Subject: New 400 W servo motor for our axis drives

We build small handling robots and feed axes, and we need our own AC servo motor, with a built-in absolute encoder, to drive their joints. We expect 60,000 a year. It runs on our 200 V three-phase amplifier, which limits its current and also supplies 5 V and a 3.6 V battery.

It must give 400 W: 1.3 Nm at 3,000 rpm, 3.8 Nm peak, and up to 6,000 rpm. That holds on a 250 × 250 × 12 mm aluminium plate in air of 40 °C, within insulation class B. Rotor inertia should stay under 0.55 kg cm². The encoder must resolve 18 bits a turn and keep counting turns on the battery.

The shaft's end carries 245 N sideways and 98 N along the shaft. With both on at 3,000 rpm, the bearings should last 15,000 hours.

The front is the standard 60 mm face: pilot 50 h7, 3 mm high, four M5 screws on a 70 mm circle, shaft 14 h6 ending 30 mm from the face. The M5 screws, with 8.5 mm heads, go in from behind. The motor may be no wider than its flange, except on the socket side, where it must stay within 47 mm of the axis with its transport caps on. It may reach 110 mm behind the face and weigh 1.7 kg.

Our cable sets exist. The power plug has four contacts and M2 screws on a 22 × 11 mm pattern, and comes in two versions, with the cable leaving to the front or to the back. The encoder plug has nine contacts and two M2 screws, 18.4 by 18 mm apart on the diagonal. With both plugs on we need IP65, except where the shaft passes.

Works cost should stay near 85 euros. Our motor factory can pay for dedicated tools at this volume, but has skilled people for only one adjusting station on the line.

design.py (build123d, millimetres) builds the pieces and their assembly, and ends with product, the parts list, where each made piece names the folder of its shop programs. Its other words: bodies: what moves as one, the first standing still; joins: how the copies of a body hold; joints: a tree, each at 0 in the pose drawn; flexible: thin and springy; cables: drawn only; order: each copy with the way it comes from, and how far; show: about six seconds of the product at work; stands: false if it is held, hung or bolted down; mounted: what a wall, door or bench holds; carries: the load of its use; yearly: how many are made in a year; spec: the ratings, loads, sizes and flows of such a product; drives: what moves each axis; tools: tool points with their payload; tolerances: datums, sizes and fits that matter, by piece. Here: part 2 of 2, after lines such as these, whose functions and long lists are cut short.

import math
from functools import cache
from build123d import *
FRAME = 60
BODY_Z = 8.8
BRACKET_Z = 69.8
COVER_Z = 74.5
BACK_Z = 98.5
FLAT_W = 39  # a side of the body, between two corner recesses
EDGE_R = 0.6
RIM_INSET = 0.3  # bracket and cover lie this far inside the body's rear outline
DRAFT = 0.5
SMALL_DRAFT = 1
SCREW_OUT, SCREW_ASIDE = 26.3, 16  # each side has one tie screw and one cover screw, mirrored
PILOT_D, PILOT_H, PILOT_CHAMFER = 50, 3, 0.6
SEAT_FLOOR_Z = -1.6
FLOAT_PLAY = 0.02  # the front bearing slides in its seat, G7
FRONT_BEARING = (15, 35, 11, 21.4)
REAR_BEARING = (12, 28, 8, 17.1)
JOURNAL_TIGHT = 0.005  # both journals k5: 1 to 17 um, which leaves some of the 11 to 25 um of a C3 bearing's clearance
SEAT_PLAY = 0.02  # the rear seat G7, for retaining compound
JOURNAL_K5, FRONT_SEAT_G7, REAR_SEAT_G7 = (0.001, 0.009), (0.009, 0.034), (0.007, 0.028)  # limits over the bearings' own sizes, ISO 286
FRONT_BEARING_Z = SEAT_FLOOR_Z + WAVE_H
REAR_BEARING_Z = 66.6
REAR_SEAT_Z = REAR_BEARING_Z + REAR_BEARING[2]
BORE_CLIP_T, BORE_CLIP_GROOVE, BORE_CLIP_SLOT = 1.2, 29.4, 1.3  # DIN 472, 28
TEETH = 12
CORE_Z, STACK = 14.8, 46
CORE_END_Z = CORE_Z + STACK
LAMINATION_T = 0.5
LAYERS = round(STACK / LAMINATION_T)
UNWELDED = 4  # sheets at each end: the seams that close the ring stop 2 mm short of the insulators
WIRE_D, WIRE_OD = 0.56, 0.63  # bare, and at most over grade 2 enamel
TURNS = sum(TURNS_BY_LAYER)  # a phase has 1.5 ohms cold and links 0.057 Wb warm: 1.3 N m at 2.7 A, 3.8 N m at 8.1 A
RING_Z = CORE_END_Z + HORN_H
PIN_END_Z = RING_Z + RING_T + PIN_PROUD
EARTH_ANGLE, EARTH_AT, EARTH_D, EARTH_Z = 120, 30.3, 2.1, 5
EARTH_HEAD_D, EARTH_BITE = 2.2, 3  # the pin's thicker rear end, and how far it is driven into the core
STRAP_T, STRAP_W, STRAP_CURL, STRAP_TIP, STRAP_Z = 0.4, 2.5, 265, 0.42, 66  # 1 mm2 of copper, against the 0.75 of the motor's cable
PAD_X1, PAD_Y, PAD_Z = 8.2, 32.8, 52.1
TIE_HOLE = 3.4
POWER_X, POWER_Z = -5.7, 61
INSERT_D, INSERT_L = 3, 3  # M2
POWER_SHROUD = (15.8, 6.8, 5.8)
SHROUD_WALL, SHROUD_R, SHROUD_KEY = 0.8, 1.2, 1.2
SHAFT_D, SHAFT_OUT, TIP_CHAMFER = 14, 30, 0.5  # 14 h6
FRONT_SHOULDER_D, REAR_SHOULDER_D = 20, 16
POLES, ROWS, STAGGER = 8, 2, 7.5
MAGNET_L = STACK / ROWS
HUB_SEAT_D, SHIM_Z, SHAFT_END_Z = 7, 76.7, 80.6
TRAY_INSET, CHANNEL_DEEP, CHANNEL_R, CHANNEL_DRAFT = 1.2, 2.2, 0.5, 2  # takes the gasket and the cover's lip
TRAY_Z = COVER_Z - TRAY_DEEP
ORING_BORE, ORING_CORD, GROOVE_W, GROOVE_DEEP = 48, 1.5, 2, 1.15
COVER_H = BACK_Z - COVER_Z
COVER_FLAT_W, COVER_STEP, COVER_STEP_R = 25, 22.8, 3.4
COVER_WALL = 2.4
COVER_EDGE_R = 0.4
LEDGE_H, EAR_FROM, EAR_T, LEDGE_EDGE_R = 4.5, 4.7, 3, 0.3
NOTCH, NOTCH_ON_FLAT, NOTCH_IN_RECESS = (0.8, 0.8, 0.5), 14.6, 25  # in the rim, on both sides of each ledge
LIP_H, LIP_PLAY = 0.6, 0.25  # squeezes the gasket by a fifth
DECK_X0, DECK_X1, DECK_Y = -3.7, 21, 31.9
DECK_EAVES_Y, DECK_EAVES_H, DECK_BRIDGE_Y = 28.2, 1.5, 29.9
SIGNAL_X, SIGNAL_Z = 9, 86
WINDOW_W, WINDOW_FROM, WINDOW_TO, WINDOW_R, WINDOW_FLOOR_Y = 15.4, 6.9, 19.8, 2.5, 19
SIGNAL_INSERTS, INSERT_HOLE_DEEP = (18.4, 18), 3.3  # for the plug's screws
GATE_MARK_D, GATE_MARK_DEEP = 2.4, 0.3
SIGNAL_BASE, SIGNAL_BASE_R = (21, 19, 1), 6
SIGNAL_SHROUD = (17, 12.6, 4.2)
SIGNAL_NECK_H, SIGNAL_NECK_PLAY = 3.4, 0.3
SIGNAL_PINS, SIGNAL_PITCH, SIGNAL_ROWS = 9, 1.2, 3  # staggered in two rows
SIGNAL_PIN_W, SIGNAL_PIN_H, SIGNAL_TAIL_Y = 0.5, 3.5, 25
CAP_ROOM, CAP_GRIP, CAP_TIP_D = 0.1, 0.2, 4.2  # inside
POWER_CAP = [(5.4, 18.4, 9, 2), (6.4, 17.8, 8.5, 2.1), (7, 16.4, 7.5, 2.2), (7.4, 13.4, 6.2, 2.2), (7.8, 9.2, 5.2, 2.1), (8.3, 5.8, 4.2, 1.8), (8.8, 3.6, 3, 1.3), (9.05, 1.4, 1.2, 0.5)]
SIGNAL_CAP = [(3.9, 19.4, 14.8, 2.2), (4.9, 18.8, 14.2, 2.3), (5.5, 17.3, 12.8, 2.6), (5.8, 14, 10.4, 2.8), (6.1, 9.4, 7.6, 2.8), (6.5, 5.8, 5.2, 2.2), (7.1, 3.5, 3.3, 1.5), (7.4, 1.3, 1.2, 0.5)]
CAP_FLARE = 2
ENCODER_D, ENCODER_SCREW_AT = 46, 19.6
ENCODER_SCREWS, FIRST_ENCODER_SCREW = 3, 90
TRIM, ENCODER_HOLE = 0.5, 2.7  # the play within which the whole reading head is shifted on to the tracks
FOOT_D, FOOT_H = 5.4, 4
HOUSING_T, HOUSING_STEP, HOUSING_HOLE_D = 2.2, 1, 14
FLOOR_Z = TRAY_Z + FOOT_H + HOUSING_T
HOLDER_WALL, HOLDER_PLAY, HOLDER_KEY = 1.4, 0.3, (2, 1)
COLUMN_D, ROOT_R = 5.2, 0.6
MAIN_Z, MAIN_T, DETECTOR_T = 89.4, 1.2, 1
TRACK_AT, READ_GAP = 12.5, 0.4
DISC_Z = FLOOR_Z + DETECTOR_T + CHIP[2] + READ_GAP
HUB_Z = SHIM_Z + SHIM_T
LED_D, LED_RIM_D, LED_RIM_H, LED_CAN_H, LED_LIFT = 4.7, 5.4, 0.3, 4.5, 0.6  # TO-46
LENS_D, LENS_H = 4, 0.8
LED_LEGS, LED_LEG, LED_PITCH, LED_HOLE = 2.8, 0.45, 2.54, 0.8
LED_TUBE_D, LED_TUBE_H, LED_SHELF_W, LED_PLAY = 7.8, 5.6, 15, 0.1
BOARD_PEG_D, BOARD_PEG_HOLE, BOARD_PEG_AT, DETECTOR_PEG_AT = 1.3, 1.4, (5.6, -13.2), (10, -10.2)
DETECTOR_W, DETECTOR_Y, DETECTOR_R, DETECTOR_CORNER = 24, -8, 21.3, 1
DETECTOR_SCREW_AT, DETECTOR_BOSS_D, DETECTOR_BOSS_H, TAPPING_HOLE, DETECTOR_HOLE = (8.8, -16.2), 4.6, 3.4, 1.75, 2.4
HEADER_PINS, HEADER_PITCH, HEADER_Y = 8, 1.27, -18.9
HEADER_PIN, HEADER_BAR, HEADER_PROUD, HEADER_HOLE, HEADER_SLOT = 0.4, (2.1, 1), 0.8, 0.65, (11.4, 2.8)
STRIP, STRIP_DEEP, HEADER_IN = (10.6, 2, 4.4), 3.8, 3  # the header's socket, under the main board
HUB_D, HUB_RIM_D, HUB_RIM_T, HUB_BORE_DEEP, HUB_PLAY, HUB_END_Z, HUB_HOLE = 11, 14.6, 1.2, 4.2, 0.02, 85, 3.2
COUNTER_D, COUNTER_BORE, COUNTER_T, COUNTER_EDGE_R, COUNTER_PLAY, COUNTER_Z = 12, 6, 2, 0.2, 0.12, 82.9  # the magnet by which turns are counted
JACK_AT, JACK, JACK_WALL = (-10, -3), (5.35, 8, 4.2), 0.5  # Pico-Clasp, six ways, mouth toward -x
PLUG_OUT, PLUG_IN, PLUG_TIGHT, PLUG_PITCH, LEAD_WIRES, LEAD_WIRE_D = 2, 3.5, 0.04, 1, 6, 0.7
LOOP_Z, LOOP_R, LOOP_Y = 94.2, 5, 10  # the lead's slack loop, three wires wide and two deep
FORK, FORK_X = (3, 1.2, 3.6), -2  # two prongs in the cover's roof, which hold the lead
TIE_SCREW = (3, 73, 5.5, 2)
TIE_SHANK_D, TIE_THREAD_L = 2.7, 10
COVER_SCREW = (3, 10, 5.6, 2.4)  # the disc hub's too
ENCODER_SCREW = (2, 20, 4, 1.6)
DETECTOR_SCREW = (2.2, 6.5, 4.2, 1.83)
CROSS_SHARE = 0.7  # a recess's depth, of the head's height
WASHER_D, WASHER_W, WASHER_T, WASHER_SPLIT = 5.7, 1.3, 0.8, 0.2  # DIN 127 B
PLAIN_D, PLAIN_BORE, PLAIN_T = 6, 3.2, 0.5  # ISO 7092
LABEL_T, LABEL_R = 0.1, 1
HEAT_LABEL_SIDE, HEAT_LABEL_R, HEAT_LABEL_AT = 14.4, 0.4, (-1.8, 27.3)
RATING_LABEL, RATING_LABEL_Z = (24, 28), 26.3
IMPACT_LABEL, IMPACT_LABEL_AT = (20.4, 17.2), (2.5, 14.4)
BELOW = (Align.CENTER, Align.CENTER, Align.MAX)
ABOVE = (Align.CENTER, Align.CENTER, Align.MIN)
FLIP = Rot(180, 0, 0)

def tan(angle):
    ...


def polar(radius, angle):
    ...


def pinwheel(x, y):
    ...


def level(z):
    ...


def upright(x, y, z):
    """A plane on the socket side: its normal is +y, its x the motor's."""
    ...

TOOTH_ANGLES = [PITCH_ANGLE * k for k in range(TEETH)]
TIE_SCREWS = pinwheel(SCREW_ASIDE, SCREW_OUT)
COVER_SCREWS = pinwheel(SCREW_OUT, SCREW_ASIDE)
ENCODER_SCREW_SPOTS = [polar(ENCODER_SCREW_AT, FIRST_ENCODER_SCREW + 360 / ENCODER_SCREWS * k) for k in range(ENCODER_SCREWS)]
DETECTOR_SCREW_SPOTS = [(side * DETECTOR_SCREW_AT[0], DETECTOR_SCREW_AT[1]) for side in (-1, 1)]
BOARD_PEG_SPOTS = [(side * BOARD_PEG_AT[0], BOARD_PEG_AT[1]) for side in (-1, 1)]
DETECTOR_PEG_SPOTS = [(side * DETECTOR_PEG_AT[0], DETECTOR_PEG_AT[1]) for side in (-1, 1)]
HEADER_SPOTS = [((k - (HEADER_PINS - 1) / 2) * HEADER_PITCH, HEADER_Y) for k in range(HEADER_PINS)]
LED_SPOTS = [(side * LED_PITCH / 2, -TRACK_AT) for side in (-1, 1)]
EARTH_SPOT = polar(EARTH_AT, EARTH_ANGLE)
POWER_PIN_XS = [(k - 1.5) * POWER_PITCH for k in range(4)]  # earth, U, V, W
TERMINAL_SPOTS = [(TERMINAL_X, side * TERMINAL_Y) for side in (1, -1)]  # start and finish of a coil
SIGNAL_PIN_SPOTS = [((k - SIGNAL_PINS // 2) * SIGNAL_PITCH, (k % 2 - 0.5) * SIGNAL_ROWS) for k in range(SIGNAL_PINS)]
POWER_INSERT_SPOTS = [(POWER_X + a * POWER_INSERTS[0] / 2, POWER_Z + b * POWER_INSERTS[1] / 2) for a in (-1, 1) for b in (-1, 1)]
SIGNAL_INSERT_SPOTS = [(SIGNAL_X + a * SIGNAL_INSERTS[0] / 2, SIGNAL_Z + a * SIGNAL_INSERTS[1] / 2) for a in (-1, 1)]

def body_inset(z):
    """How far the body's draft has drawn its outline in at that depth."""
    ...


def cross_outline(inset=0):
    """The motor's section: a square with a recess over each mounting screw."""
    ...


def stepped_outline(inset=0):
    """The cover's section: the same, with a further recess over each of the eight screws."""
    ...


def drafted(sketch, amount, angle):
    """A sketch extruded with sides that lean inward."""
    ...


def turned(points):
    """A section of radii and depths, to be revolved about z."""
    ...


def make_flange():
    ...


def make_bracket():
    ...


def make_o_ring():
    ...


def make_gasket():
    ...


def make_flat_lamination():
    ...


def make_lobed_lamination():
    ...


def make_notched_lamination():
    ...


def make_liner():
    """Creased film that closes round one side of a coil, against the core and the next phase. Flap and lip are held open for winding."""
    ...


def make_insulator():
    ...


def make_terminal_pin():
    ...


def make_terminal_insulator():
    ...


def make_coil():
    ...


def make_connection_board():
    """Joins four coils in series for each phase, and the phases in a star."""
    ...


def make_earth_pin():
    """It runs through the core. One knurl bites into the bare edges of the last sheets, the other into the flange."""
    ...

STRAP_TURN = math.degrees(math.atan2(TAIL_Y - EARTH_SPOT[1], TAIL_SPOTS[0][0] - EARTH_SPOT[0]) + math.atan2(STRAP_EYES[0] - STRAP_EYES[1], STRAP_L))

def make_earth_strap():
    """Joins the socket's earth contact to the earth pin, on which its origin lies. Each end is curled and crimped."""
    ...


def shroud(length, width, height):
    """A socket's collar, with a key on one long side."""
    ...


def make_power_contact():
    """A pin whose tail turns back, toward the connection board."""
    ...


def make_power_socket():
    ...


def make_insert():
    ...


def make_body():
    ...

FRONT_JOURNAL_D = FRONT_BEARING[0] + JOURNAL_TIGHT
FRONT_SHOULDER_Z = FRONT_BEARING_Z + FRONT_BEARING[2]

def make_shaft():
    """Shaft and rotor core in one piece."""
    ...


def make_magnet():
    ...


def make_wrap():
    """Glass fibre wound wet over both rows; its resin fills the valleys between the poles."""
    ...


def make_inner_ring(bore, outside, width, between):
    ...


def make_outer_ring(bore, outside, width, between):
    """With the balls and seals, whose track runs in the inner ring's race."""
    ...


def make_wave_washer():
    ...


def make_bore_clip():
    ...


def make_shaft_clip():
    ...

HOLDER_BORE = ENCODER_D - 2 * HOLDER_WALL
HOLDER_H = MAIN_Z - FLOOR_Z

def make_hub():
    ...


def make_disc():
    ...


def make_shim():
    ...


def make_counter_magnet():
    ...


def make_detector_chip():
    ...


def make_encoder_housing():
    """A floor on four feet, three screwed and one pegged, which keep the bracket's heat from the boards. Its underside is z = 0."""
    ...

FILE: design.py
def make_holder():
    """The dust ring between housing and main board, with the pocket for the LED. The board's seat is z = 0."""
    shelf = HOLDER_BORE / 2 - TRACK_AT + LED_TUBE_D / 2 + HOLDER_WALL / 2
    drop = HOLDER_H + HOUSING_STEP - HOLDER_PLAY  # the columns bear, not the ring
    with BuildPart() as holder:
        with BuildSketch():
            Circle(ENCODER_D / 2)
        extrude(amount=-drop, taper=SMALL_DRAFT)
        with BuildSketch(level(-drop)):
            Circle(HOLDER_BORE / 2)
        extrude(amount=drop, taper=SMALL_DRAFT, mode=Mode.SUBTRACT)
        with BuildSketch():
            with Locations((HOLDER_BORE / 2 + HOLDER_WALL / 2, 0)):
                Rectangle(HOLDER_KEY[1] + HOLDER_WALL / 2, HOLDER_KEY[0], align=(Align.MAX, Align.CENTER))
        extrude(amount=-drop, taper=SMALL_DRAFT)
        with BuildSketch():
            with PolarLocations(ENCODER_SCREW_AT, ENCODER_SCREWS, FIRST_ENCODER_SCREW):
                Circle(COLUMN_D / 2)
                Rectangle(COLUMN_D, COLUMN_D, align=(Align.MIN, Align.CENTER))
            Circle((ENCODER_D - HOLDER_WALL) / 2, mode=Mode.INTERSECT)
        extrude(amount=-HOLDER_H, taper=SMALL_DRAFT)
        with BuildSketch():
            with Locations((0, -HOLDER_BORE / 2)):
                RectangleRounded(LED_SHELF_W, 2 * shelf, HOLDER_WALL)
            Circle((ENCODER_D - HOLDER_WALL) / 2, mode=Mode.INTERSECT)
            with Locations((0, HEADER_Y)):
                RectangleRounded(*HEADER_SLOT, ROOT_R, mode=Mode.SUBTRACT)
        extrude(amount=-HOLDER_WALL)
        with BuildSketch():
            with Locations((0, -TRACK_AT)):
                Circle(LED_TUBE_D / 2)
        extrude(amount=-LED_TUBE_H, taper=SMALL_DRAFT)
        with Locations(*BOARD_PEG_SPOTS):
            Cylinder(BOARD_PEG_D / 2, MAIN_T, align=ABOVE)
        with BuildSketch():
            with Locations((0, -TRACK_AT)):
                Circle(LED_D / 2 + LED_PLAY)
            with Locations(*ENCODER_SCREW_SPOTS):
                Circle(ENCODER_HOLE / 2)
        extrude(amount=-HOLDER_H, taper=DRAFT, mode=Mode.SUBTRACT)
        with Locations((0, -TRACK_AT)):
            Hole(LED_RIM_D / 2 + LED_PLAY, LED_LIFT + LED_RIM_H)
    return holder.part


def detector_outline():
    with BuildSketch() as outline:
        with Locations((0, DETECTOR_Y)):
            Rectangle(DETECTOR_W, DETECTOR_R, align=(Align.CENTER, Align.MAX))
        Circle(DETECTOR_R, mode=Mode.INTERSECT)
        fillet(outline.vertices(), DETECTOR_CORNER)
    return outline.sketch


def make_detector_board():
    with BuildPart() as board:
        with BuildSketch():
            add(detector_outline())
            with Locations(*DETECTOR_SCREW_SPOTS):
                Circle(DETECTOR_HOLE / 2, mode=Mode.SUBTRACT)
            with Locations(*DETECTOR_PEG_SPOTS):
                Circle(BOARD_PEG_HOLE / 2, mode=Mode.SUBTRACT)
            with Locations(*HEADER_SPOTS):
                Circle(HEADER_HOLE / 2, mode=Mode.SUBTRACT)
        extrude(amount=DETECTOR_T)
    return board.part


def make_main_board():
    with BuildPart() as board:
        with BuildSketch():
            Circle(ENCODER_D / 2)
            for spots, d in ((ENCODER_SCREW_SPOTS, ENCODER_HOLE), (BOARD_PEG_SPOTS, BOARD_PEG_HOLE), (HEADER_SPOTS, HEADER_HOLE), (LED_SPOTS, LED_HOLE)):
                with Locations(*spots):
                    Circle(d / 2, mode=Mode.SUBTRACT)
        extrude(amount=MAIN_T)
    return board.part


def make_header():
    """Long pins from the detector board, on which its bar stands, up into the socket strip."""
    with BuildPart() as header:
        Box(HEADER_PINS * HEADER_PITCH, *HEADER_BAR, align=ABOVE)
        with Locations(*[(x, 0, -DETECTOR_T - HEADER_PROUD) for x, _ in HEADER_SPOTS]):
            Box(HEADER_PIN, HEADER_PIN, HEADER_PROUD + HOLDER_H - STRIP[2] + HEADER_IN, align=ABOVE)
    return header.part


def make_strip():
    """Lets the main board be pulled off. The board's underside is z = 0."""
    with BuildPart() as strip:
        Box(*STRIP, align=BELOW)
        with Locations(*[(x, 0) for x, _ in HEADER_SPOTS]):
            Box(HEADER_PIN, HEADER_PIN / 2, MAIN_T + HEADER_PROUD, align=ABOVE)
            with Locations((0, 0, -STRIP[2])):
                Box(HEADER_PIN, HEADER_PIN - PLUG_TIGHT, STRIP_DEEP, align=ABOVE, mode=Mode.SUBTRACT)
    return strip.part


def make_led():
    """A can with a point source at the focus of its lens. The holder's bore aims it."""
    with BuildPart() as led:
        Cylinder(LED_D / 2, LED_CAN_H, align=ABOVE)
        chamfer(led.edges().sort_by(Axis.Z)[-1], LED_PLAY)
        Cylinder(LED_RIM_D / 2, LED_RIM_H, align=ABOVE)
        with Locations(*[(x, 0) for x, _ in LED_SPOTS]):
            Cylinder(LED_LEG / 2, LED_LEGS, align=BELOW)
    return led.part


def make_lens():
    with BuildPart() as lens:
        with BuildSketch(Plane.XZ):
            with BuildLine():
                dome = TangentArc((0, LENS_H), (LENS_D / 2, 0), tangent=(1, 0))
                Polyline(dome @ 1, (0, 0), dome @ 0)
            make_face()
        revolve()
    return lens.part


def plug_nose(tight=0):
    """The jack's mouth is x = 0"""
    with BuildPart() as nose:
        with BuildSketch(Plane.YZ):
            with Locations((0, JACK[2] / 2)):
                Rectangle(JACK[1] - 4 * JACK_WALL, JACK[2] - 2 * JACK_WALL)
            with Locations((0, JACK[2] / 2 + JACK_WALL)):
                Rectangle(JACK[1] - 2 * JACK_WALL + tight, 2 * JACK_WALL)
        extrude(amount=PLUG_IN)
    return nose.part


def make_jack():
    with BuildPart() as jack:
        Box(*JACK, align=(Align.MIN, Align.CENTER, Align.MIN))
        add(plug_nose(), mode=Mode.SUBTRACT)
    return jack.part


def make_plug():
    with BuildPart() as plug:
        with Locations((0, 0, JACK[2] / 2)):
            Box(PLUG_OUT, JACK[1], JACK[2] - JACK_WALL, align=(Align.MAX, Align.CENTER, Align.CENTER))
        add(plug_nose(PLUG_TIGHT))
    return plug.part


# ======== Cover. Its rim is z = 0.

WINDOW_Z = (WINDOW_FROM + WINDOW_TO) / 2
NOTCH_SPOTS = [*pinwheel(FRAME / 2 - RIM_INSET - NOTCH[0] / 4, NOTCH_ON_FLAT), *pinwheel(NOTCH_IN_RECESS, FLAT_W / 2 - RIM_INSET - NOTCH[1] / 4)]


def screw_recess(x, y, z):
    """The recess round the screw at x, y, as it is at that height of the cover."""
    size, sink = FLAT_W / 2, z * tan(DRAFT)
    near = [COVER_STEP if abs(v) == SCREW_OUT else COVER_FLAT_W / 2 for v in (x, y)]
    with BuildSketch(level(z)) as recess:
        with Locations(tuple(math.copysign(n - sink + size / 2, v) for n, v in zip(near, (x, y)))):
            RectangleRounded(size, size, COVER_STEP_R + sink)
    return recess.sketch


def bridged_recess():
    """The recess of the tie screw that lies under the socket's deck."""
    with BuildSketch() as recess:
        with Locations((COVER_FLAT_W / 2, COVER_STEP)):
            RectangleRounded(FLAT_W / 2, DECK_BRIDGE_Y - COVER_STEP, COVER_STEP_R - EDGE_R, align=(Align.MIN, Align.MIN))
    return recess.sketch


def cover_window(inset=0):
    with BuildSketch(upright(SIGNAL_X, DECK_Y, WINDOW_Z)) as window:
        RectangleRounded(WINDOW_W - 2 * inset, WINDOW_TO - WINDOW_FROM - 2 * inset, WINDOW_R - inset)
    return window.sketch


def cover_room(wall=COVER_WALL):
    with BuildPart() as room:
        add(drafted(level(-LIP_H) * stepped_outline(wall), LIP_H + COVER_H - wall, DRAFT))
        fillet(room.faces().sort_by(Axis.Z)[-1].edges(), EDGE_R / 2)
    return room.part


def lead_fork():
    """The lead is pushed between these before the cover goes on, which keeps it off the rim and the boards."""
    with BuildPart() as fork:
        with BuildSketch(level(COVER_H - COVER_WALL)):
            with Locations((FORK_X, LOOP_Y)), GridLocations(0, LEAD_WIRES / 2 * LEAD_WIRE_D + FORK[1], 1, 2):
                SlotOverall(*FORK[:2])
        extrude(amount=-FORK[2], taper=SMALL_DRAFT)
    return fork.part


def make_cover():
    arm = FLAT_W / 2 - RIM_INSET
    eaves = DECK_X1 - arm
    with BuildPart() as cover:
        add(drafted(cross_outline(RIM_INSET), COVER_H, DRAFT))
        for x, y in COVER_SCREWS:  # leaves a ledge for the screw
            extrude(screw_recess(x, y, COVER_H), amount=LEDGE_H - COVER_H, taper=DRAFT, mode=Mode.SUBTRACT)
        for x, y in TIE_SCREWS[1:]:  # leaves an ear that guards the screw
            extrude(screw_recess(x, y, COVER_H), amount=EAR_FROM + EAR_T - COVER_H, taper=DRAFT, mode=Mode.SUBTRACT)
            extrude(screw_recess(x, y, 0), amount=EAR_FROM, taper=DRAFT, mode=Mode.SUBTRACT)
        with BuildSketch():  # the socket's deck, with eaves over the corner recess
            low = DECK_EAVES_Y - 2 * DECK_EAVES_H
            Polygon((DECK_X0, low), (arm - eaves, low), (DECK_X1, DECK_EAVES_Y), (DECK_X1, DECK_Y + 1), (DECK_X0, DECK_Y + 1), align=None)
        extrude(amount=COVER_H, taper=DRAFT)
        extrude(bridged_recess(), amount=EAR_FROM, taper=DRAFT, mode=Mode.SUBTRACT)
        fillet(cover.faces().sort_by(Axis.Z)[-1].edges(), COVER_EDGE_R)
        for height in (LEDGE_H, EAR_FROM + EAR_T):
            fillet([e for e in cover.edges().filter_by_position(Axis.Z, height - 0.01, height + 0.01) if not e.is_interior], LEDGE_EDGE_R)
        split(bisect_by=upright(0, DECK_Y, 0), keep=Keep.BOTTOM)
        with Locations(*NOTCH_SPOTS):
            Box(*NOTCH, align=ABOVE, mode=Mode.SUBTRACT)
        extrude(stepped_outline(TRAY_INSET + LIP_PLAY), amount=-LIP_H)
        add(cover_room(), mode=Mode.SUBTRACT)
        add(lead_fork())
        add(drafted(cover_window(), WINDOW_FLOOR_Y - DECK_Y, DRAFT), mode=Mode.SUBTRACT)
        with Locations(*[upright(x, DECK_Y, z - COVER_Z) for x, z in SIGNAL_INSERT_SPOTS]):
            Cylinder(INSERT_D / 2, INSERT_HOLE_DEEP, align=BELOW, mode=Mode.SUBTRACT)
        with BuildSketch():
            with Locations(*COVER_SCREWS):
                Circle(TIE_HOLE / 2)
        extrude(amount=LEDGE_H, taper=SMALL_DRAFT, mode=Mode.SUBTRACT)
        with Locations((0, 0, COVER_H)):
            Cylinder(GATE_MARK_D / 2, GATE_MARK_DEEP, align=BELOW, mode=Mode.SUBTRACT)
    return cover.part


def make_signal_contact():
    with BuildPart() as contact:
        with Locations((0, 0, SIGNAL_TAIL_Y - DECK_Y)):
            Box(SIGNAL_PIN_W, SIGNAL_PIN_W, DECK_Y - SIGNAL_TAIL_Y + SIGNAL_BASE[2] + SIGNAL_PIN_H, align=ABOVE)
    return contact.part


def make_signal_socket():
    with BuildPart() as socket:
        with BuildSketch():
            RectangleRounded(*SIGNAL_BASE[:2], SIGNAL_BASE_R)
        extrude(amount=SIGNAL_BASE[2])
        fillet(socket.edges().group_by(Axis.Z)[-1], COVER_EDGE_R)
        with BuildSketch():
            with Locations((0, SIGNAL_Z - COVER_Z - WINDOW_Z)):
                RectangleRounded(WINDOW_W - SIGNAL_NECK_PLAY, WINDOW_TO - WINDOW_FROM - SIGNAL_NECK_PLAY, WINDOW_R)
        extrude(amount=-SIGNAL_NECK_H, taper=DRAFT)
        with Locations((0, 0, SIGNAL_BASE[2])):
            add(shroud(*SIGNAL_SHROUD))
        with Locations(*SIGNAL_PIN_SPOTS):
            add(make_signal_contact(), mode=Mode.SUBTRACT)
    return socket.part


def cap_room(collar):
    length, width, height = collar
    with BuildPart() as room:
        with BuildSketch():
            RectangleRounded(length - 2 * CAP_GRIP, width - 2 * CAP_GRIP, SHROUD_R - CAP_GRIP)
        extrude(amount=height + CAP_ROOM, taper=DRAFT)
        with Locations((0, 0, height + CAP_ROOM)):
            Cone(CAP_TIP_D / 2, CAP_TIP_D / 4, CAP_TIP_D / 3, align=ABOVE)  # cores the tip out
    return room.part


def make_cap(rows, collar):
    with BuildPart() as cap:
        for height, length, width, radius in rows:
            with BuildSketch(level(height)):
                RectangleRounded(length, width, radius)
        loft()
        height, length, width, radius = rows[0]
        flare = height * tan(CAP_FLARE)
        with BuildSketch():
            RectangleRounded(length + 2 * flare, width + 2 * flare, radius + flare)
        extrude(amount=height, taper=CAP_FLARE)
        add(cap_room(collar), mode=Mode.SUBTRACT)
    return cap.part


def make_power_cap():
    return make_cap(POWER_CAP, POWER_SHROUD)

def make_signal_cap():
    return make_cap(SIGNAL_CAP, SIGNAL_SHROUD)


def make_label(size):
    with BuildPart() as label:
        with BuildSketch():
            RectangleRounded(*size, LABEL_R)
        extrude(amount=LABEL_T)
    return label.part


def make_rating_label():
    return make_label(RATING_LABEL)


def make_impact_label():
    return make_label(IMPACT_LABEL)


def make_heat_label():
    with BuildPart() as label:
        with BuildSketch() as outline:
            RegularPolygon(HEAT_LABEL_SIDE / math.sqrt(3), 3)
            fillet(outline.vertices(), HEAT_LABEL_R)
        extrude(amount=LABEL_T)
    return label.part


# ======== Screws


def make_screw(d, length, head, high):
    """Pan head with a cross recess."""
    with BuildPart() as screw:
        Cylinder(head / 2, high, align=ABOVE)
        fillet(screw.edges().sort_by(Axis.Z)[-1], high / 2)
        Cylinder(d / 2, length, align=BELOW)
        chamfer(screw.edges().sort_by(Axis.Z)[0], d / 8)
        with BuildSketch(level(high)):
            Rectangle(d, d / 4)
            Rectangle(d / 4, d)
        extrude(amount=-CROSS_SHARE * high, mode=Mode.SUBTRACT)
    return screw.part


def make_tie_screw():
    """Holds bracket, body and flange together. Its thread is rolled on the end of a thin shank."""
    d, length, head, high = TIE_SCREW
    with BuildPart() as screw:
        add(make_screw(*TIE_SCREW))
        revolve(turned([(TIE_SHANK_D / 2, 0), (d, 0), (d, TIE_THREAD_L - length), (TIE_SHANK_D / 2, TIE_THREAD_L - length)]), mode=Mode.SUBTRACT)
    return screw.part


def make_washer():
    with BuildPart() as washer:
        Cylinder(WASHER_D / 2, WASHER_T, align=ABOVE)
        Hole(WASHER_D / 2 - WASHER_W)
        with Locations(Location((WASHER_D / 2, 0, WASHER_T / 2), (30, 0, 0))):
            Box(WASHER_D / 2, WASHER_SPLIT, 4 * WASHER_T, mode=Mode.SUBTRACT)
    return washer.part


def make_plain_washer():
    with BuildPart() as washer:
        Cylinder(PLAIN_D / 2, PLAIN_T, align=ABOVE)
        Hole(PLAIN_BORE / 2)
    return washer.part



MOTOR = Location(Plane(origin=(0, 0, FRAME / 2), x_dir=(0, 0, -1), z_dir=(-1, 0, 0)))


def at(z, x=0, y=0, turn=0):
    return MOTOR * Pos(x, y, z) * Rot(0, 0, turn)


def on_top(x, y, z):
    return MOTOR * Location(upright(x, y, z))


def on_side(side, y, z):
    """On the body's drafted flat toward +x or -x."""
    return MOTOR * Location(Plane(origin=(side * (FRAME / 2 - body_inset(z)), y, z), x_dir=(0, 1, 0), z_dir=(side, 0, -tan(DRAFT))))


def point(x, y, z):
    return list((MOTOR * Pos(x, y, z)).position)


def way(x, y, z):
    return [-z, -y, -x]


if __name__ == "__main__":
    flat, lobed, notched = make_flat_lamination(), make_lobed_lamination(), make_notched_lamination()
    liner, insulator, terminal_insulator, terminal_pin = make_liner(), make_insulator(), make_terminal_insulator(), make_terminal_pin()
    coil, magnet, tie_screw = make_coil(), make_magnet(), make_tie_screw()
    power_contact, signal_contact, insert = make_power_contact(), make_signal_contact(), make_insert()
    washer, plain_washer = make_washer(), make_plain_washer()
    cover_screw, encoder_screw, detector_screw = (make_screw(*s) for s in (COVER_SCREW, ENCODER_SCREW, DETECTOR_SCREW))
    assembly = Compound(children=[
        at(0) * make_flange(),  # Flange-1
        at(0) * make_body(),  # Body-1
        *[at(CORE_Z + LAMINATION_T * k, turn=a) * flat for a in TOOTH_ANGLES[0::3] for k in range(LAYERS)],  # Flat lamination
        *[at(CORE_Z + LAMINATION_T * k, turn=a) * lobed for a in TOOTH_ANGLES[1::3] for k in range(LAYERS)],  # Lobed lamination
        *[at(CORE_Z + LAMINATION_T * k, turn=a) * notched for a in TOOTH_ANGLES[2::3] for k in range(LAYERS)],  # Notched lamination
        *[at(CORE_Z + STACK / 2, turn=a) * side * liner for a in TOOTH_ANGLES for side in (Location(), FLIP)],  # Slot liner
        *[at(CORE_Z, turn=a) * FLIP * insulator for a in TOOTH_ANGLES],  # Insulator
        *[at(CORE_END_Z, turn=a) * terminal_insulator for a in TOOTH_ANGLES],  # Terminal insulator
        *[at(PIN_END_Z, turn=a) * Pos(x, y) * terminal_pin for a in TOOTH_ANGLES for x, y in TERMINAL_SPOTS],  # Terminal pin
        *[at(CORE_Z + STACK / 2, turn=a) * coil for a in TOOTH_ANGLES],  # Coil
        at(RING_Z) * make_connection_board(),  # Connection board-1
        at(EARTH_Z, *EARTH_SPOT) * make_earth_pin(),  # Earth pin-1
        at(STRAP_Z, *EARTH_SPOT, STRAP_TURN) * make_earth_strap(),  # Earth strap-1
        on_top(POWER_X, PAD_Y, POWER_Z) * make_power_socket(),  # Power socket-1
        *[on_top(POWER_X + x, PAD_Y, POWER_Z) * power_contact for x in POWER_PIN_XS],  # Power contact
        *[on_top(x, PAD_Y, z) * insert for x, z in POWER_INSERT_SPOTS],  # Insert
        at(0) * make_shaft(),  # Shaft-1
        *[at(CORE_Z + row * MAGNET_L, turn=360 / POLES * k + row * STAGGER) * magnet for row in range(ROWS) for k in range(POLES)],  # Magnet
        at(CORE_Z) * make_wrap(),  # Magnet wrap-1
        at(SEAT_FLOOR_Z) * make_wave_washer(),  # Wave washer-1
        at(FRONT_BEARING_Z) * make_inner_ring(*FRONT_BEARING),  # Front bearing inner ring-1
        at(FRONT_BEARING_Z) * make_outer_ring(*FRONT_BEARING),  # Front bearing outer ring-1
        at(REAR_BEARING_Z) * make_inner_ring(*REAR_BEARING),  # Rear bearing inner ring-1
        at(REAR_BEARING_Z) * make_outer_ring(*REAR_BEARING),  # Rear bearing outer ring-1
        at(REAR_BEARING_Z - BORE_CLIP_T) * make_bore_clip(),  # Bore circlip-1
        at(REAR_SEAT_Z) * make_shaft_clip(),  # Shaft circlip-1
        at(BRACKET_Z) * make_bracket(),  # Rear bracket-1
        at(BRACKET_Z + GROOVE_DEEP / 2) * make_o_ring(),  # O-ring-1
        *[at(COVER_Z, x, y) * plain_washer for x, y in TIE_SCREWS],  # Plain washer
        *[at(COVER_Z + PLAIN_T, x, y) * washer for x, y in TIE_SCREWS],  # Spring washer
        *[at(COVER_Z + PLAIN_T + WASHER_T, x, y) * tie_screw for x, y in TIE_SCREWS],  # Tie screw
        at(TRAY_Z + FOOT_H) * make_encoder_housing(),  # Encoder housing-1
        at(FLOOR_Z) * make_detector_board(),  # Detector board-1
        at(FLOOR_Z + DETECTOR_T, 0, -TRACK_AT) * make_detector_chip(),  # Detector chip-1
        at(FLOOR_Z + DETECTOR_T, 0, HEADER_Y) * make_header(),  # Board header-1
        *[at(FLOOR_Z + DETECTOR_T, x, y) * detector_screw for x, y in DETECTOR_SCREW_SPOTS],  # Detector screw
        at(SHIM_Z) * make_shim(),  # Gap shim-1
        at(HUB_Z) * make_hub(),  # Disc hub-1
        at(DISC_Z) * make_disc(),  # Code disc-1
        at(COUNTER_Z) * make_counter_magnet(),  # Counter magnet-1
        at(HUB_END_Z) * washer,  # Spring washer-5
        at(HUB_END_Z + WASHER_T) * cover_screw,  # Hub screw-1
        at(MAIN_Z) * make_holder(),  # LED holder-1
        at(MAIN_Z) * make_main_board(),  # Main board-1
        at(MAIN_Z, 0, HEADER_Y) * make_strip(),  # Board socket-1
        at(MAIN_Z - LED_LIFT, 0, -TRACK_AT) * FLIP * make_led(),  # LED-1
        at(MAIN_Z - LED_LIFT - LED_CAN_H, 0, -TRACK_AT) * FLIP * make_lens(),  # Collimator lens-1
        at(MAIN_Z + MAIN_T, *JACK_AT) * make_jack(),  # Lead jack-1
        at(MAIN_Z + MAIN_T, *JACK_AT) * make_plug(),  # Lead plug-1
        *[at(MAIN_Z + MAIN_T, x, y) * encoder_screw for x, y in ENCODER_SCREW_SPOTS],  # Encoder screw
        at(COVER_Z - CHANNEL_DEEP) * make_gasket(),  # Cover gasket-1
        at(COVER_Z) * make_cover(),  # Encoder cover-1
        *[on_top(x, DECK_Y, z) * insert for x, z in SIGNAL_INSERT_SPOTS],  # Insert
        on_top(SIGNAL_X, DECK_Y, SIGNAL_Z) * make_signal_socket(),  # Encoder socket-1
        *[on_top(SIGNAL_X, DECK_Y, SIGNAL_Z) * Pos(x, y) * signal_contact for x, y in SIGNAL_PIN_SPOTS],  # Encoder contact
        *[at(COVER_Z + LEDGE_H, x, y) * plain_washer for x, y in COVER_SCREWS],  # Plain washer
        *[at(COVER_Z + LEDGE_H + PLAIN_T, x, y) * washer for x, y in COVER_SCREWS],  # Spring washer
        *[at(COVER_Z + LEDGE_H + PLAIN_T + WASHER_T, x, y) * cover_screw for x, y in COVER_SCREWS],  # Cover screw
        on_top(POWER_X, PAD_Y, POWER_Z) * make_power_cap(),  # Power cap-1
        on_top(SIGNAL_X, DECK_Y + SIGNAL_BASE[2], SIGNAL_Z) * make_signal_cap(),  # Encoder cap-1
        on_side(-1, *HEAT_LABEL_AT) * make_heat_label(),  # Heat label-1
        on_side(1, 0, RATING_LABEL_Z) * make_rating_label(),  # Rating label-1
        at(BACK_Z, *IMPACT_LABEL_AT) * make_impact_label(),  # Impact label-1
    ])

# ======== The product

LAMINATIONS = [[f"{('Flat', 'Lobed', 'Notched')[t % 3]} lamination-{t // 3 * LAYERS + k + 1}" for k in range(LAYERS)] for t in range(TEETH)]
BACK, FRONT, TOP = way(0, 0, 1), way(0, 0, -1), way(0, 1, 0)


def copies(name, first, last=None):
    return [f"{name}-{k}" for k in (range(first, last + 1) if last else range(1, first + 1))]


def put(names, side=None, travel=0, **more):
    step = {"put": [names] if isinstance(names, str) else names, **more}
    return {**step, "from": side, "travel": travel} if side else step


def bearing_fit(nominal, over, z, limits):
    """A journal or seat that is drawn so much over its bearing's size, with its limits from the size as drawn."""
    return {"at": [(nominal + over) / 2, 0, round(z, 3)], "size": [round(limit - over, 3) for limit in limits]}


def segment_steps(t):
    """The die presses each sheet on to the last, and the stack leaves it in one piece. It is capped, lined and wound."""
    first, *rest = LAMINATIONS[t]
    flank = polar(1, TOOTH_ANGLES[t] + 90)
    steps = [
        put(first),
        *[put(name, BACK, 3) for name in rest],
        put(f"Insulator-{t + 1}", FRONT, 8),
        put(f"Terminal insulator-{t + 1}", BACK, 8),
        put(copies("Terminal pin", 2 * t + 1, 2 * t + 2), BACK, 8),  # they come with it, moulded in
        put(f"Slot liner-{2 * t + 1}", way(*flank, 0), 10),  # the winder's jaws hold both, until the first layer does
        put(f"Slot liner-{2 * t + 2}", way(-flank[0], -flank[1], 0), 10),
        put(f"Coil-{t + 1}", in_place="wound"),  # then its flanks are pressed flat, the liners closed and its ends dip soldered
    ]
    return {"group": f"segment {t + 1}", "steps": steps}


def segment_joins(t):
    stack, beside, coil = LAMINATIONS[t], LAMINATIONS[(t + 1) % TEETH], f"Coil-{t + 1}"
    front, rear, pins = f"Insulator-{t + 1}", f"Terminal insulator-{t + 1}", copies("Terminal pin", 2 * t + 1, 2 * t + 2)
    return [
        *[[sheet, below, "press"] for below, sheet in zip(stack, stack[1:])],  # by their dimples
        *[[stack[k], beside[k], "weld"] for k in (UNWELDED, -1 - UNWELDED)],
        *[[coil, name, "tie"] for name in (front, rear)],
        *[[pin, rear, "overmould"] for pin in pins],
        *[[pin, name, "solder"] for pin in pins for name in (coil, "Connection board-1")],
        *[[name, "Body-1", "overmould"] for name in (coil, front, rear, *pins, *stack)],
    ]


def lead_wire(k):
    """One core of the encoder lead: out of the plug, round a slack loop behind the main board, through the fork, to its contact."""
    side = (k - (LEAD_WIRES - 1) / 2) * PLUG_PITCH
    across, z = (k // 2 - 1) * LEAD_WIRE_D, LOOP_Z + (k % 2 - 0.5) * LEAD_WIRE_D
    pin_x, pin_back = SIGNAL_PIN_SPOTS[k + 1]
    x0, x1, bend = JACK_AT[0] - PLUG_OUT, SIGNAL_X + pin_x, 4 * LEAD_WIRE_D
    turn_x, y0, y1 = x0 - LOOP_R, JACK_AT[1] + across, LOOP_Y - across
    stops = [
        ((x0, JACK_AT[1] + side, MAIN_Z + MAIN_T + JACK[2] / 2), (-1, 0, 0)),
        ((turn_x, y0, z), (-1, 0, 0)),
        ((turn_x - (y1 - y0) / 2, (y0 + y1) / 2, z), (0, 1, 0)),
        ((turn_x, y1, z), (1, 0, 0)),
        ((FORK_X + FORK[0] / 2, y1, z), (1, 0, 0)),
        ((x1, LOOP_Y + x1 - FORK[0] / 2, z), (0, 1, 0)),
        ((x1, SIGNAL_TAIL_Y - bend, z), (0, 1, 0)),
        ((x1, SIGNAL_TAIL_Y, z - bend), (0, 0, -1)),
        ((x1, SIGNAL_TAIL_Y, SIGNAL_Z - pin_back + SIGNAL_PIN_W / 2), (0, 0, -1)),
    ]
    return [["frame", point(*spot), way(*heading)] for spot, heading in stops]


POWER_SOCKET = "power receptacle, 4 contacts, 250 V 9 A, right-angle tails"
SIGNAL_SOCKET = "encoder receptacle, 9 gilt contacts, solder tails"
EMITTER = "encoder LED, 850 nm point source with collimator lens, TO-46, 50 mA, 125 C"
FRONT_UNIT, REAR_UNIT = "BEARING 6202", "BEARING 6001"  # both ordered as 2RZ C3, with polyurea grease and seals for 150 C
MAGNETS = copies("Magnet", POLES * ROWS)
EARTHED_SHEETS = LAMINATIONS[TOOTH_ANGLES.index(EARTH_ANGLE)][-round(EARTH_BITE / LAMINATION_T) :]
FRONT_BALLS_Z, REAR_BALLS_Z = FRONT_BEARING_Z + FRONT_BEARING[2] / 2, REAR_BEARING_Z + REAR_BEARING[2] / 2
BLACK = "#262626 plastic"

product = {
    "name": "400 W AC servo motor, 60 mm flange",
    "yearly": 60000,
    "pieces": {
        "Flange": {"folder": "flange", "material": "aluminium A380", "finish": "cast aluminium", "threads": [{"male": False, "d": TIE_SCREW[0], "pitch": 0.5, "from": [x, y, 0], "to": [x, y, BODY_Z]} for x, y in TIE_SCREWS]},
        "Body": {"folder": "body", "material": "bakelite", "finish": BLACK},
        "Flat lamination": {"folder": "flat_lamination", "material": "electrical steel M400-50A", "finish": "steel"},
        "Lobed lamination": {"folder": "lobed_lamination", "material": "electrical steel M400-50A", "finish": "steel"},
        "Notched lamination": {"folder": "notched_lamination", "material": "electrical steel M400-50A", "finish": "steel"},
        "Slot liner": {"folder": "slot_liner", "material": "PET", "finish": "#e8e4d0 plastic"},
        "Insulator": {"folder": "insulator", "material": "PBT-GF30 V0", "finish": "#e6dcc0 plastic"},
        "Terminal insulator": {"folder": "terminal_insulator", "material": "PBT-GF30 V0", "finish": "#e6dcc0 plastic"},
        "Terminal pin": {"bought": "bobbin terminal pin, tinned, pointed, with a swaged grip, 0.8 x 6", "material": "phosphor bronze", "finish": "tin", "grams": 0.03},
        "Coil": {"bought": f"enamelled copper wire {WIRE_D} mm, grade 2, class H, {TURNS} turns wound on the tooth", "material": "copper", "finish": "copper", "grams": 12},
        "Connection board": {"folder": "connection_board", "material": "FR4", "finish": "green"},
        "Earth pin": {"folder": "earth_pin", "material": "brass C260", "finish": "brass"},
        "Earth strap": {"folder": "earth_strap", "material": "copper", "finish": "copper"},
        "Power socket": {"bought": POWER_SOCKET, "material": "PBT-GF30 V0", "finish": BLACK, "grams": 1.3},
        "Power contact": {"bought": POWER_SOCKET, "material": "brass", "finish": "tin", "grams": 0.1},
        "Insert": {"bought": "INSERT M2x3"},
        "Shaft": {"folder": "shaft", "material": "steel C45", "finish": "polished steel"},
        "Magnet": {"bought": "arc magnet, sintered NdFeB N42SH, coated, R13.95 x 3 x 23, 40 degrees", "material": "neodymium", "finish": "nickel", "grams": 5},
        "Magnet wrap": {"bought": "glass-fibre cord, wound on wet with epoxy resin and cured", "material": "glass-fibre cord in resin", "finish": "#d9cf9a plastic", "grams": 6},
        "Wave washer": {"bought": "wave spring washer for bearing 6202, 34.6 x 29 x 0.4, 3 high when free, 60 N at 1.7", "material": "spring steel", "finish": "bright steel", "grams": 0.88, "flexible": True},
        "Front bearing inner ring": {"bought": FRONT_UNIT},
        "Front bearing outer ring": {"bought": FRONT_UNIT},
        "Rear bearing inner ring": {"bought": REAR_UNIT},
        "Rear bearing outer ring": {"bought": REAR_UNIT},
        "Bore circlip": {"bought": "bore circlip DIN 472 28 x 1.2, groove 29.4 x 1.3", "material": "spring steel", "finish": "blackened spring steel", "grams": 1.78},
        "Shaft circlip": {"bought": "shaft circlip DIN 471 12 x 1, groove 11.5 x 1.1", "material": "spring steel", "finish": "blackened spring steel", "grams": 0.5},
        "Rear bracket": {"folder": "rear_bracket", "material": "aluminium A380", "finish": "#1e1e20 paint"},
        "O-ring": {"bought": f"ORING {ORING_BORE}x{ORING_CORD}", "material": "rubber FKM"},
        "Plain washer": {"bought": "small plain washer ISO 7092 M3, 3.2 x 6 x 0.5", "material": "zinc steel", "finish": "zinc steel", "grams": 0.08},
        "Spring washer": {"bought": "spring lock washer M3, DIN 127 B, 3.1 x 5.7 x 0.8", "material": "zinc steel", "finish": "zinc steel", "grams": 0.1},
        "Tie screw": {"folder": "tie_screw", "material": "bolt steel 23MnB4", "finish": "zinc steel", "threads": [{"male": True, "d": TIE_SCREW[0], "pitch": 0.5, "from": [0, 0, TIE_THREAD_L - TIE_SCREW[1]], "to": [0, 0, -TIE_SCREW[1]]}]},
        "Encoder housing": {"folder": "encoder_housing", "material": "PPS-GF40", "finish": "#3a3028 plastic"},
        "Detector board": {"folder": "detector_board", "material": "FR4", "finish": "green"},
        "Detector chip": {"bought": "photodiode array with 18-bit interpolator, the maker's own chip from a foundry, in a 5 x 7 QFN with a glass window, 125 C", "material": "glass", "finish": "#30343c plastic", "grams": 0.08},
        "Board header": {"bought": "board stacking pin header 1x8, 1.27 mm pitch, pins 9.5 long", "material": "brass", "finish": "gold", "grams": 0.2},
        "Board socket": {"bought": "pin header, female 1x8, 1.27 mm pitch, 4.4 mm high", "material": "phosphor bronze", "finish": "black plastic", "grams": 0.2},
        "Detector screw": {"bought": "TAPPING 2.2x6.5"},
        "Gap shim": {"bought": "shim ring 7 x 13 x 0.2, steel, DIN 988", "material": "steel", "finish": "bright steel", "grams": 0.15},
        "Disc hub": {"folder": "disc_hub", "material": "aluminium 6061-T6", "finish": "aluminium"},
        "Code disc": {"bought": "encoder code disc, chromium on glass, 31 x 10 x 1, 512 lines and absolute tracks", "material": "glass", "finish": "clear", "grams": 1.7},
        "Counter magnet": {"bought": "ring magnet 12 x 6 x 2, magnetised across, N35SH for 150 C", "material": "neodymium", "finish": "nickel", "grams": 1.27},
        "Hub screw": {"bought": "ISO7045 M3x10", "material": "stainless steel 304", "finish": "stainless steel"},  # draws no flux from the counter magnet
        "LED holder": {"folder": "led_holder", "material": "PBT-GF30", "finish": "black plastic"},
        "Main board": {"folder": "main_board", "material": "FR4", "finish": "green"},
        "LED": {"bought": EMITTER, "material": "steel", "finish": "gold", "grams": 0.25},
        "Collimator lens": {"bought": EMITTER, "material": "glass", "finish": "clear", "grams": 0.02},
        "Lead jack": {"bought": "Molex Pico-Clasp side-entry header 202396-0607, 6 ways, 105 C", "material": "PA6", "finish": "#efe8d8 plastic", "grams": 0.2},
        "Lead plug": {"bought": "Molex Pico-Clasp keyed plug 501330-0600, 6 ways, 105 C", "material": "PBT", "finish": "white plastic", "grams": 0.15},
        "Encoder screw": {"bought": "ISO7045 M2x20"},  # driven with thread locker, which is not listed
        "Cover gasket": {"folder": "cover_gasket", "material": "rubber FKM", "finish": "black rubber"},
        "Encoder cover": {"folder": "encoder_cover", "material": "PBT-GF30 V0", "finish": "#2c2c2a plastic"},
        "Encoder socket": {"bought": SIGNAL_SOCKET, "material": "PBT-GF30 V0", "finish": BLACK, "grams": 1.8},
        "Encoder contact": {"bought": SIGNAL_SOCKET, "material": "brass", "finish": "gold", "grams": 0.03},
        "Cover screw": {"bought": "ISO7045 M3x10", "finish": "zinc steel"},
        "Power cap": {"folder": "power_cap", "material": "TPE", "finish": "#141414 plastic"},
        "Encoder cap": {"folder": "encoder_cap", "material": "TPE", "finish": "#141414 plastic"},
        "Heat label": {"folder": "heat_label", "material": "PET", "finish": "#e3cf0a plastic"},
        "Rating label": {"folder": "rating_label", "material": "PET", "finish": "white plastic"},
        "Impact label": {"folder": "impact_label", "material": "PET", "finish": "white plastic"},
    },
    "bodies": {
        "frame": ["Flange-1"],
        "rotor": ["Shaft-1", *MAGNETS, "Magnet wrap-1", "Front bearing inner ring-1", "Rear bearing inner ring-1", "Shaft circlip-1", "Gap shim-1", "Disc hub-1", "Code disc-1", "Counter magnet-1", "Spring washer-5", "Hub screw-1"],
    },
    "joins": [
        *[join for t in range(TEETH) for join in segment_joins(t)],
        *[["Earth pin-1", name, "press"] for name in (*EARTHED_SHEETS, "Flange-1")],
        *[["Earth strap-1", name, "crimp"] for name in ("Earth pin-1", "Power contact-1")],
        *[[name, "Connection board-1", "solder"] for name in copies("Power contact", 2, 4)],
        *[[name, "Body-1", "overmould"] for name in ("Connection board-1", "Earth pin-1", "Earth strap-1", "Power socket-1", *copies("Insert", 4), *copies("Power contact", 4), *copies("Slot liner", 2 * TEETH))],
        ["Flange-1", "Body-1", "glue"],  # a heat-conducting sealant, while the tie screws carry the load
        *[[name, "Shaft-1", "glue"] for name in MAGNETS],
        *[["Magnet wrap-1", name, "glue"] for name in MAGNETS],
        ["Front bearing inner ring-1", "Shaft-1", "press"],
        ["Rear bearing inner ring-1", "Shaft-1", "press"],
        ["Rear bearing outer ring-1", "Rear bracket-1", "glue"],  # retaining compound for 180 C: the ring cannot creep or float
        ["Bore circlip-1", "Rear bracket-1", "snap"],
        ["Shaft circlip-1", "Shaft-1", "snap"],
        *[[name, "Disc hub-1", "glue"] for name in ("Code disc-1", "Counter magnet-1")],
        ["Encoder housing-1", "Rear bracket-1", "glue"],  # a drop at each foot keeps the head where it was set
        *[[name, "Detector board-1", "solder"] for name in ("Detector chip-1", "Board header-1")],
        ["Board header-1", "Board socket-1", "press"],  # spring contacts that a hand pulls apart
        *[[name, "Main board-1", "solder"] for name in ("Board socket-1", "LED-1", "Lead jack-1")],
        ["Lead plug-1", "Lead jack-1", "press"],  # a lock that a finger frees
        *[[name, "Encoder cover-1", "press"] for name in copies("Insert", 5, 6)],  # knurled, and melted in hot
        ["Encoder socket-1", "Encoder cover-1", "glue"],  # its flange is bedded in adhesive sealant
        ["Power cap-1", "Power socket-1", "press"],
        ["Encoder cap-1", "Encoder socket-1", "press"],
        ["Heat label-1", "Body-1", "glue"],
        ["Rating label-1", "Body-1", "glue"],
        ["Impact label-1", "Encoder cover-1", "glue"],
    ],
    "joints": [{"name": "shaft", "type": "hinge", "on": "frame", "moves": "rotor", "at": point(0, 0, 0), "axis": FRONT}],
    "drives": [{"joint": "shaft", "by": ["Coil-1", "Magnet-1"], "rated": 1.3, "peak": 3.8, "speed": 36000, "brake": False}],
    # The payload is the 245 N that the shaft's end may carry sideways
    "tools": [{"on": "Shaft-1", "at": point(0, 0, -SHAFT_OUT), "payload_kg": 25}],
    # Rails, all from the amplifier, which stands in a cabinet and holds overload protection, forced stop and dynamic brake:
    #   U, V, W  200 V three-phase, 2.7 A rated, 8.1 A peak: power socket, its tails, connection board, terminal pins, four coils a phase, star point.
    #   Earth    power socket, strap, earth pin, core and flange; the tie screws carry it on to bare seats on the bracket.
    #   P5, LG   5 V, 0.06 A: encoder socket, lead, main board with the LED and its driver, and over the header to the detector board.
    #   BAT      3.6 V, 0.02 mA at rest: the same lead and a diode. The optics are off; two magnetic latches wake the processor at each quarter turn.
    #   MR, MRR  the serial pair to the main board's line driver. SHD: the shield, to the bracket through an encoder screw.
    # There is no brake and no fan. The amplifier guards the winding by its current, so it has no sensor.
    "cables": [{"d": LEAD_WIRE_D, "finish": f"{colour} plastic", "through": lead_wire(k)} for k, colour in enumerate(("red", "black", "blue", "white", "orange", "green"))],
    "order": [
        *[segment_steps(t) for t in range(TEETH)],
        {"group": "connection board", "steps": [put("Connection board-1"), put(["Power socket-1", *copies("Power contact", 4)], FRONT, 5)]},
        {"group": "stator", "steps": [
            put("@segment 1"),
            *[put(f"@segment {t + 1}", way(*polar(1, TOOTH_ANGLES[t]), 0), 20) for t in range(1, TEETH)],  # on to a mandrel
            put("Earth pin-1", BACK, 65),
            put("@connection board", BACK, 15),
            put("Earth strap-1", BACK, 6),
            put(copies("Insert", 4), TOP, 10),
            put("Body-1", FRONT, 65),  # it is not slid on, but moulded round all of these
        ]},
        {"group": "rotor", "steps": [
            put("Shaft-1"),
            *[put(name, way(*polar(1, 360 / POLES * k + k // POLES * STAGGER), 0), 10) for k, name in enumerate(MAGNETS)],
            put("Magnet wrap-1", in_place="wound"),  # then the rotor is magnetised and balanced
            put(["Front bearing inner ring-1", "Front bearing outer ring-1"], FRONT, 45),
        ]},
        {"group": "bracket", "steps": [
            put("Rear bracket-1"),
            put(["Rear bearing inner ring-1", "Rear bearing outer ring-1"], FRONT, 15),
            put("Bore circlip-1", FRONT, 8),
            put("O-ring-1", FRONT, 12),
        ]},
        {"group": "detector", "steps": [
            put("Detector board-1"),
            put(["Detector chip-1", "Board header-1"], BACK, 5),
        ]},
        {"group": "main board", "steps": [put("Main board-1"), put("Lead jack-1", BACK, 5), put(["LED-1", "Collimator lens-1", "Board socket-1"], FRONT, 8)]},
        {"group": "cover", "steps": [
            put("Encoder cover-1"),
            put(copies("Insert", 5, 6), TOP, 6),
            put(["Encoder socket-1", *copies("Encoder contact", SIGNAL_PINS)], TOP, 12),
        ]},
        put("Flange-1"),
        put("Wave washer-1", BACK, 20),
        put("@rotor", BACK, 45),
        put("@stator", BACK, 80),  # on a guide, against the magnets' pull
        put("@bracket", BACK, 25),
        put("Shaft circlip-1", BACK, 10),
        put(copies("Plain washer", 4), BACK, 5),
        put(copies("Spring washer", 4), BACK, 5),
        put(copies("Tie screw", 4), BACK, 75),
        put("Cover gasket-1", BACK, 15),
        put("Encoder housing-1", BACK, 15),
        put("@detector", BACK, 10),
        put(copies("Detector screw", 2), BACK, 15),
        put("Gap shim-1", BACK, 10),  # picked by the height of the chip's window over the shaft's shoulder
        put("Disc hub-1", BACK, 12),
        put("Spring washer-5", BACK, 5),
        put("Hub screw-1", BACK, 12),
        # The shaft is turned in its own bearings under a camera, and the disc nudged until its tracks run true within 3 um.
        # Ultraviolet light then sets the glue.
        put("Code disc-1", BACK, 10),
        put("Counter magnet-1", BACK, 8),
        put("LED holder-1", BACK, 18),
        put("@main board", BACK, 12),
        # With a tester in the jack and the shaft turning, the head is shifted until sine and cosine are true, and then screwed down.
        # The error that is left, about 1 minute of arc, and the angles of poles and counter are measured and stored in the processor.
        put(copies("Encoder screw", ENCODER_SCREWS), BACK, 24),
        put("Lead plug-1", way(-1, 0, 0), 6),
        put("@cover", BACK, 25),
        put(copies("Plain washer", 5, 8), BACK, 22),
        put(copies("Spring washer", 6, 9), BACK, 22),
        put(copies("Cover screw", 4), BACK, 30),
        put("Heat label-1", way(-1, 0, 0), 10),
        put("Rating label-1", way(1, 0, 0), 10),
        put("Impact label-1", BACK, 10),
        put(["Power cap-1", "Encoder cap-1"], TOP, 12),
    ],
    "show": [
        *[{"move": {"shaft": angle}, "seconds": 0.6} for angle in (90, 180, 270, 360)],
        {"move": {"shaft": 1800}, "seconds": 1.8},
        {"move": {"shaft": 0}, "seconds": 1.8},
    ],
    # The rear ring's grip on its journal keeps the code disc off the chip when the shaft is pulled.
    "tolerances": {
        "Shaft": {
            "datums": [[FRONT_JOURNAL_D / 2, 0, FRONT_BALLS_Z], [(FRONT_BEARING[0] + FRONT_SHOULDER_D) / 4, 0, FRONT_SHOULDER_Z]],
            "features": [
                {"at": [0, 0, -SHAFT_OUT / 2], "d": SHAFT_D, "size": "h6"},
                bearing_fit(FRONT_BEARING[0], JOURNAL_TIGHT, FRONT_BALLS_Z, JOURNAL_K5),
                bearing_fit(REAR_BEARING[0], JOURNAL_TIGHT, REAR_BALLS_Z, JOURNAL_K5),
            ],
        },
        "Flange": {"features": [
            {"at": [0, 0, -PILOT_H / 2], "d": PILOT_D, "size": "h7"},
            bearing_fit(FRONT_BEARING[1], FLOAT_PLAY, FRONT_BALLS_Z, FRONT_SEAT_G7),
        ]},
        "Rear bracket": {"features": [bearing_fit(REAR_BEARING[1], SEAT_PLAY, REAR_BALLS_Z - BRACKET_Z, REAR_SEAT_G7)]},
    },
    "carries": [{"on": ["Shaft-1"], "newtons": 245}],
    "stands": False,
    "mounted": ["Flange-1"],
    "spec": {
        "size": [SHAFT_OUT + BACK_Z, None, FRAME],
        "grams": 1500,
        "volts": 200,  # from the amplifier, behind its breaker, and never straight from the mains
        "watts": 400,
        "ip": 65,  # with both plugs on, and except where the shaft passes
        "mates": [["Flange-1", "PCD 70"]],
        "loads": [
            {"on": "Shaft-1", "newtons": 245, "way": [0, 0, -1], "at": point(0, 0, -SHAFT_OUT)},
            {"on": "Shaft-1", "newtons": 98, "way": BACK, "at": point(0, 0, -SHAFT_OUT)},
            {"joint": "shaft", "newton_metres": 3.8},
        ],
    },
}
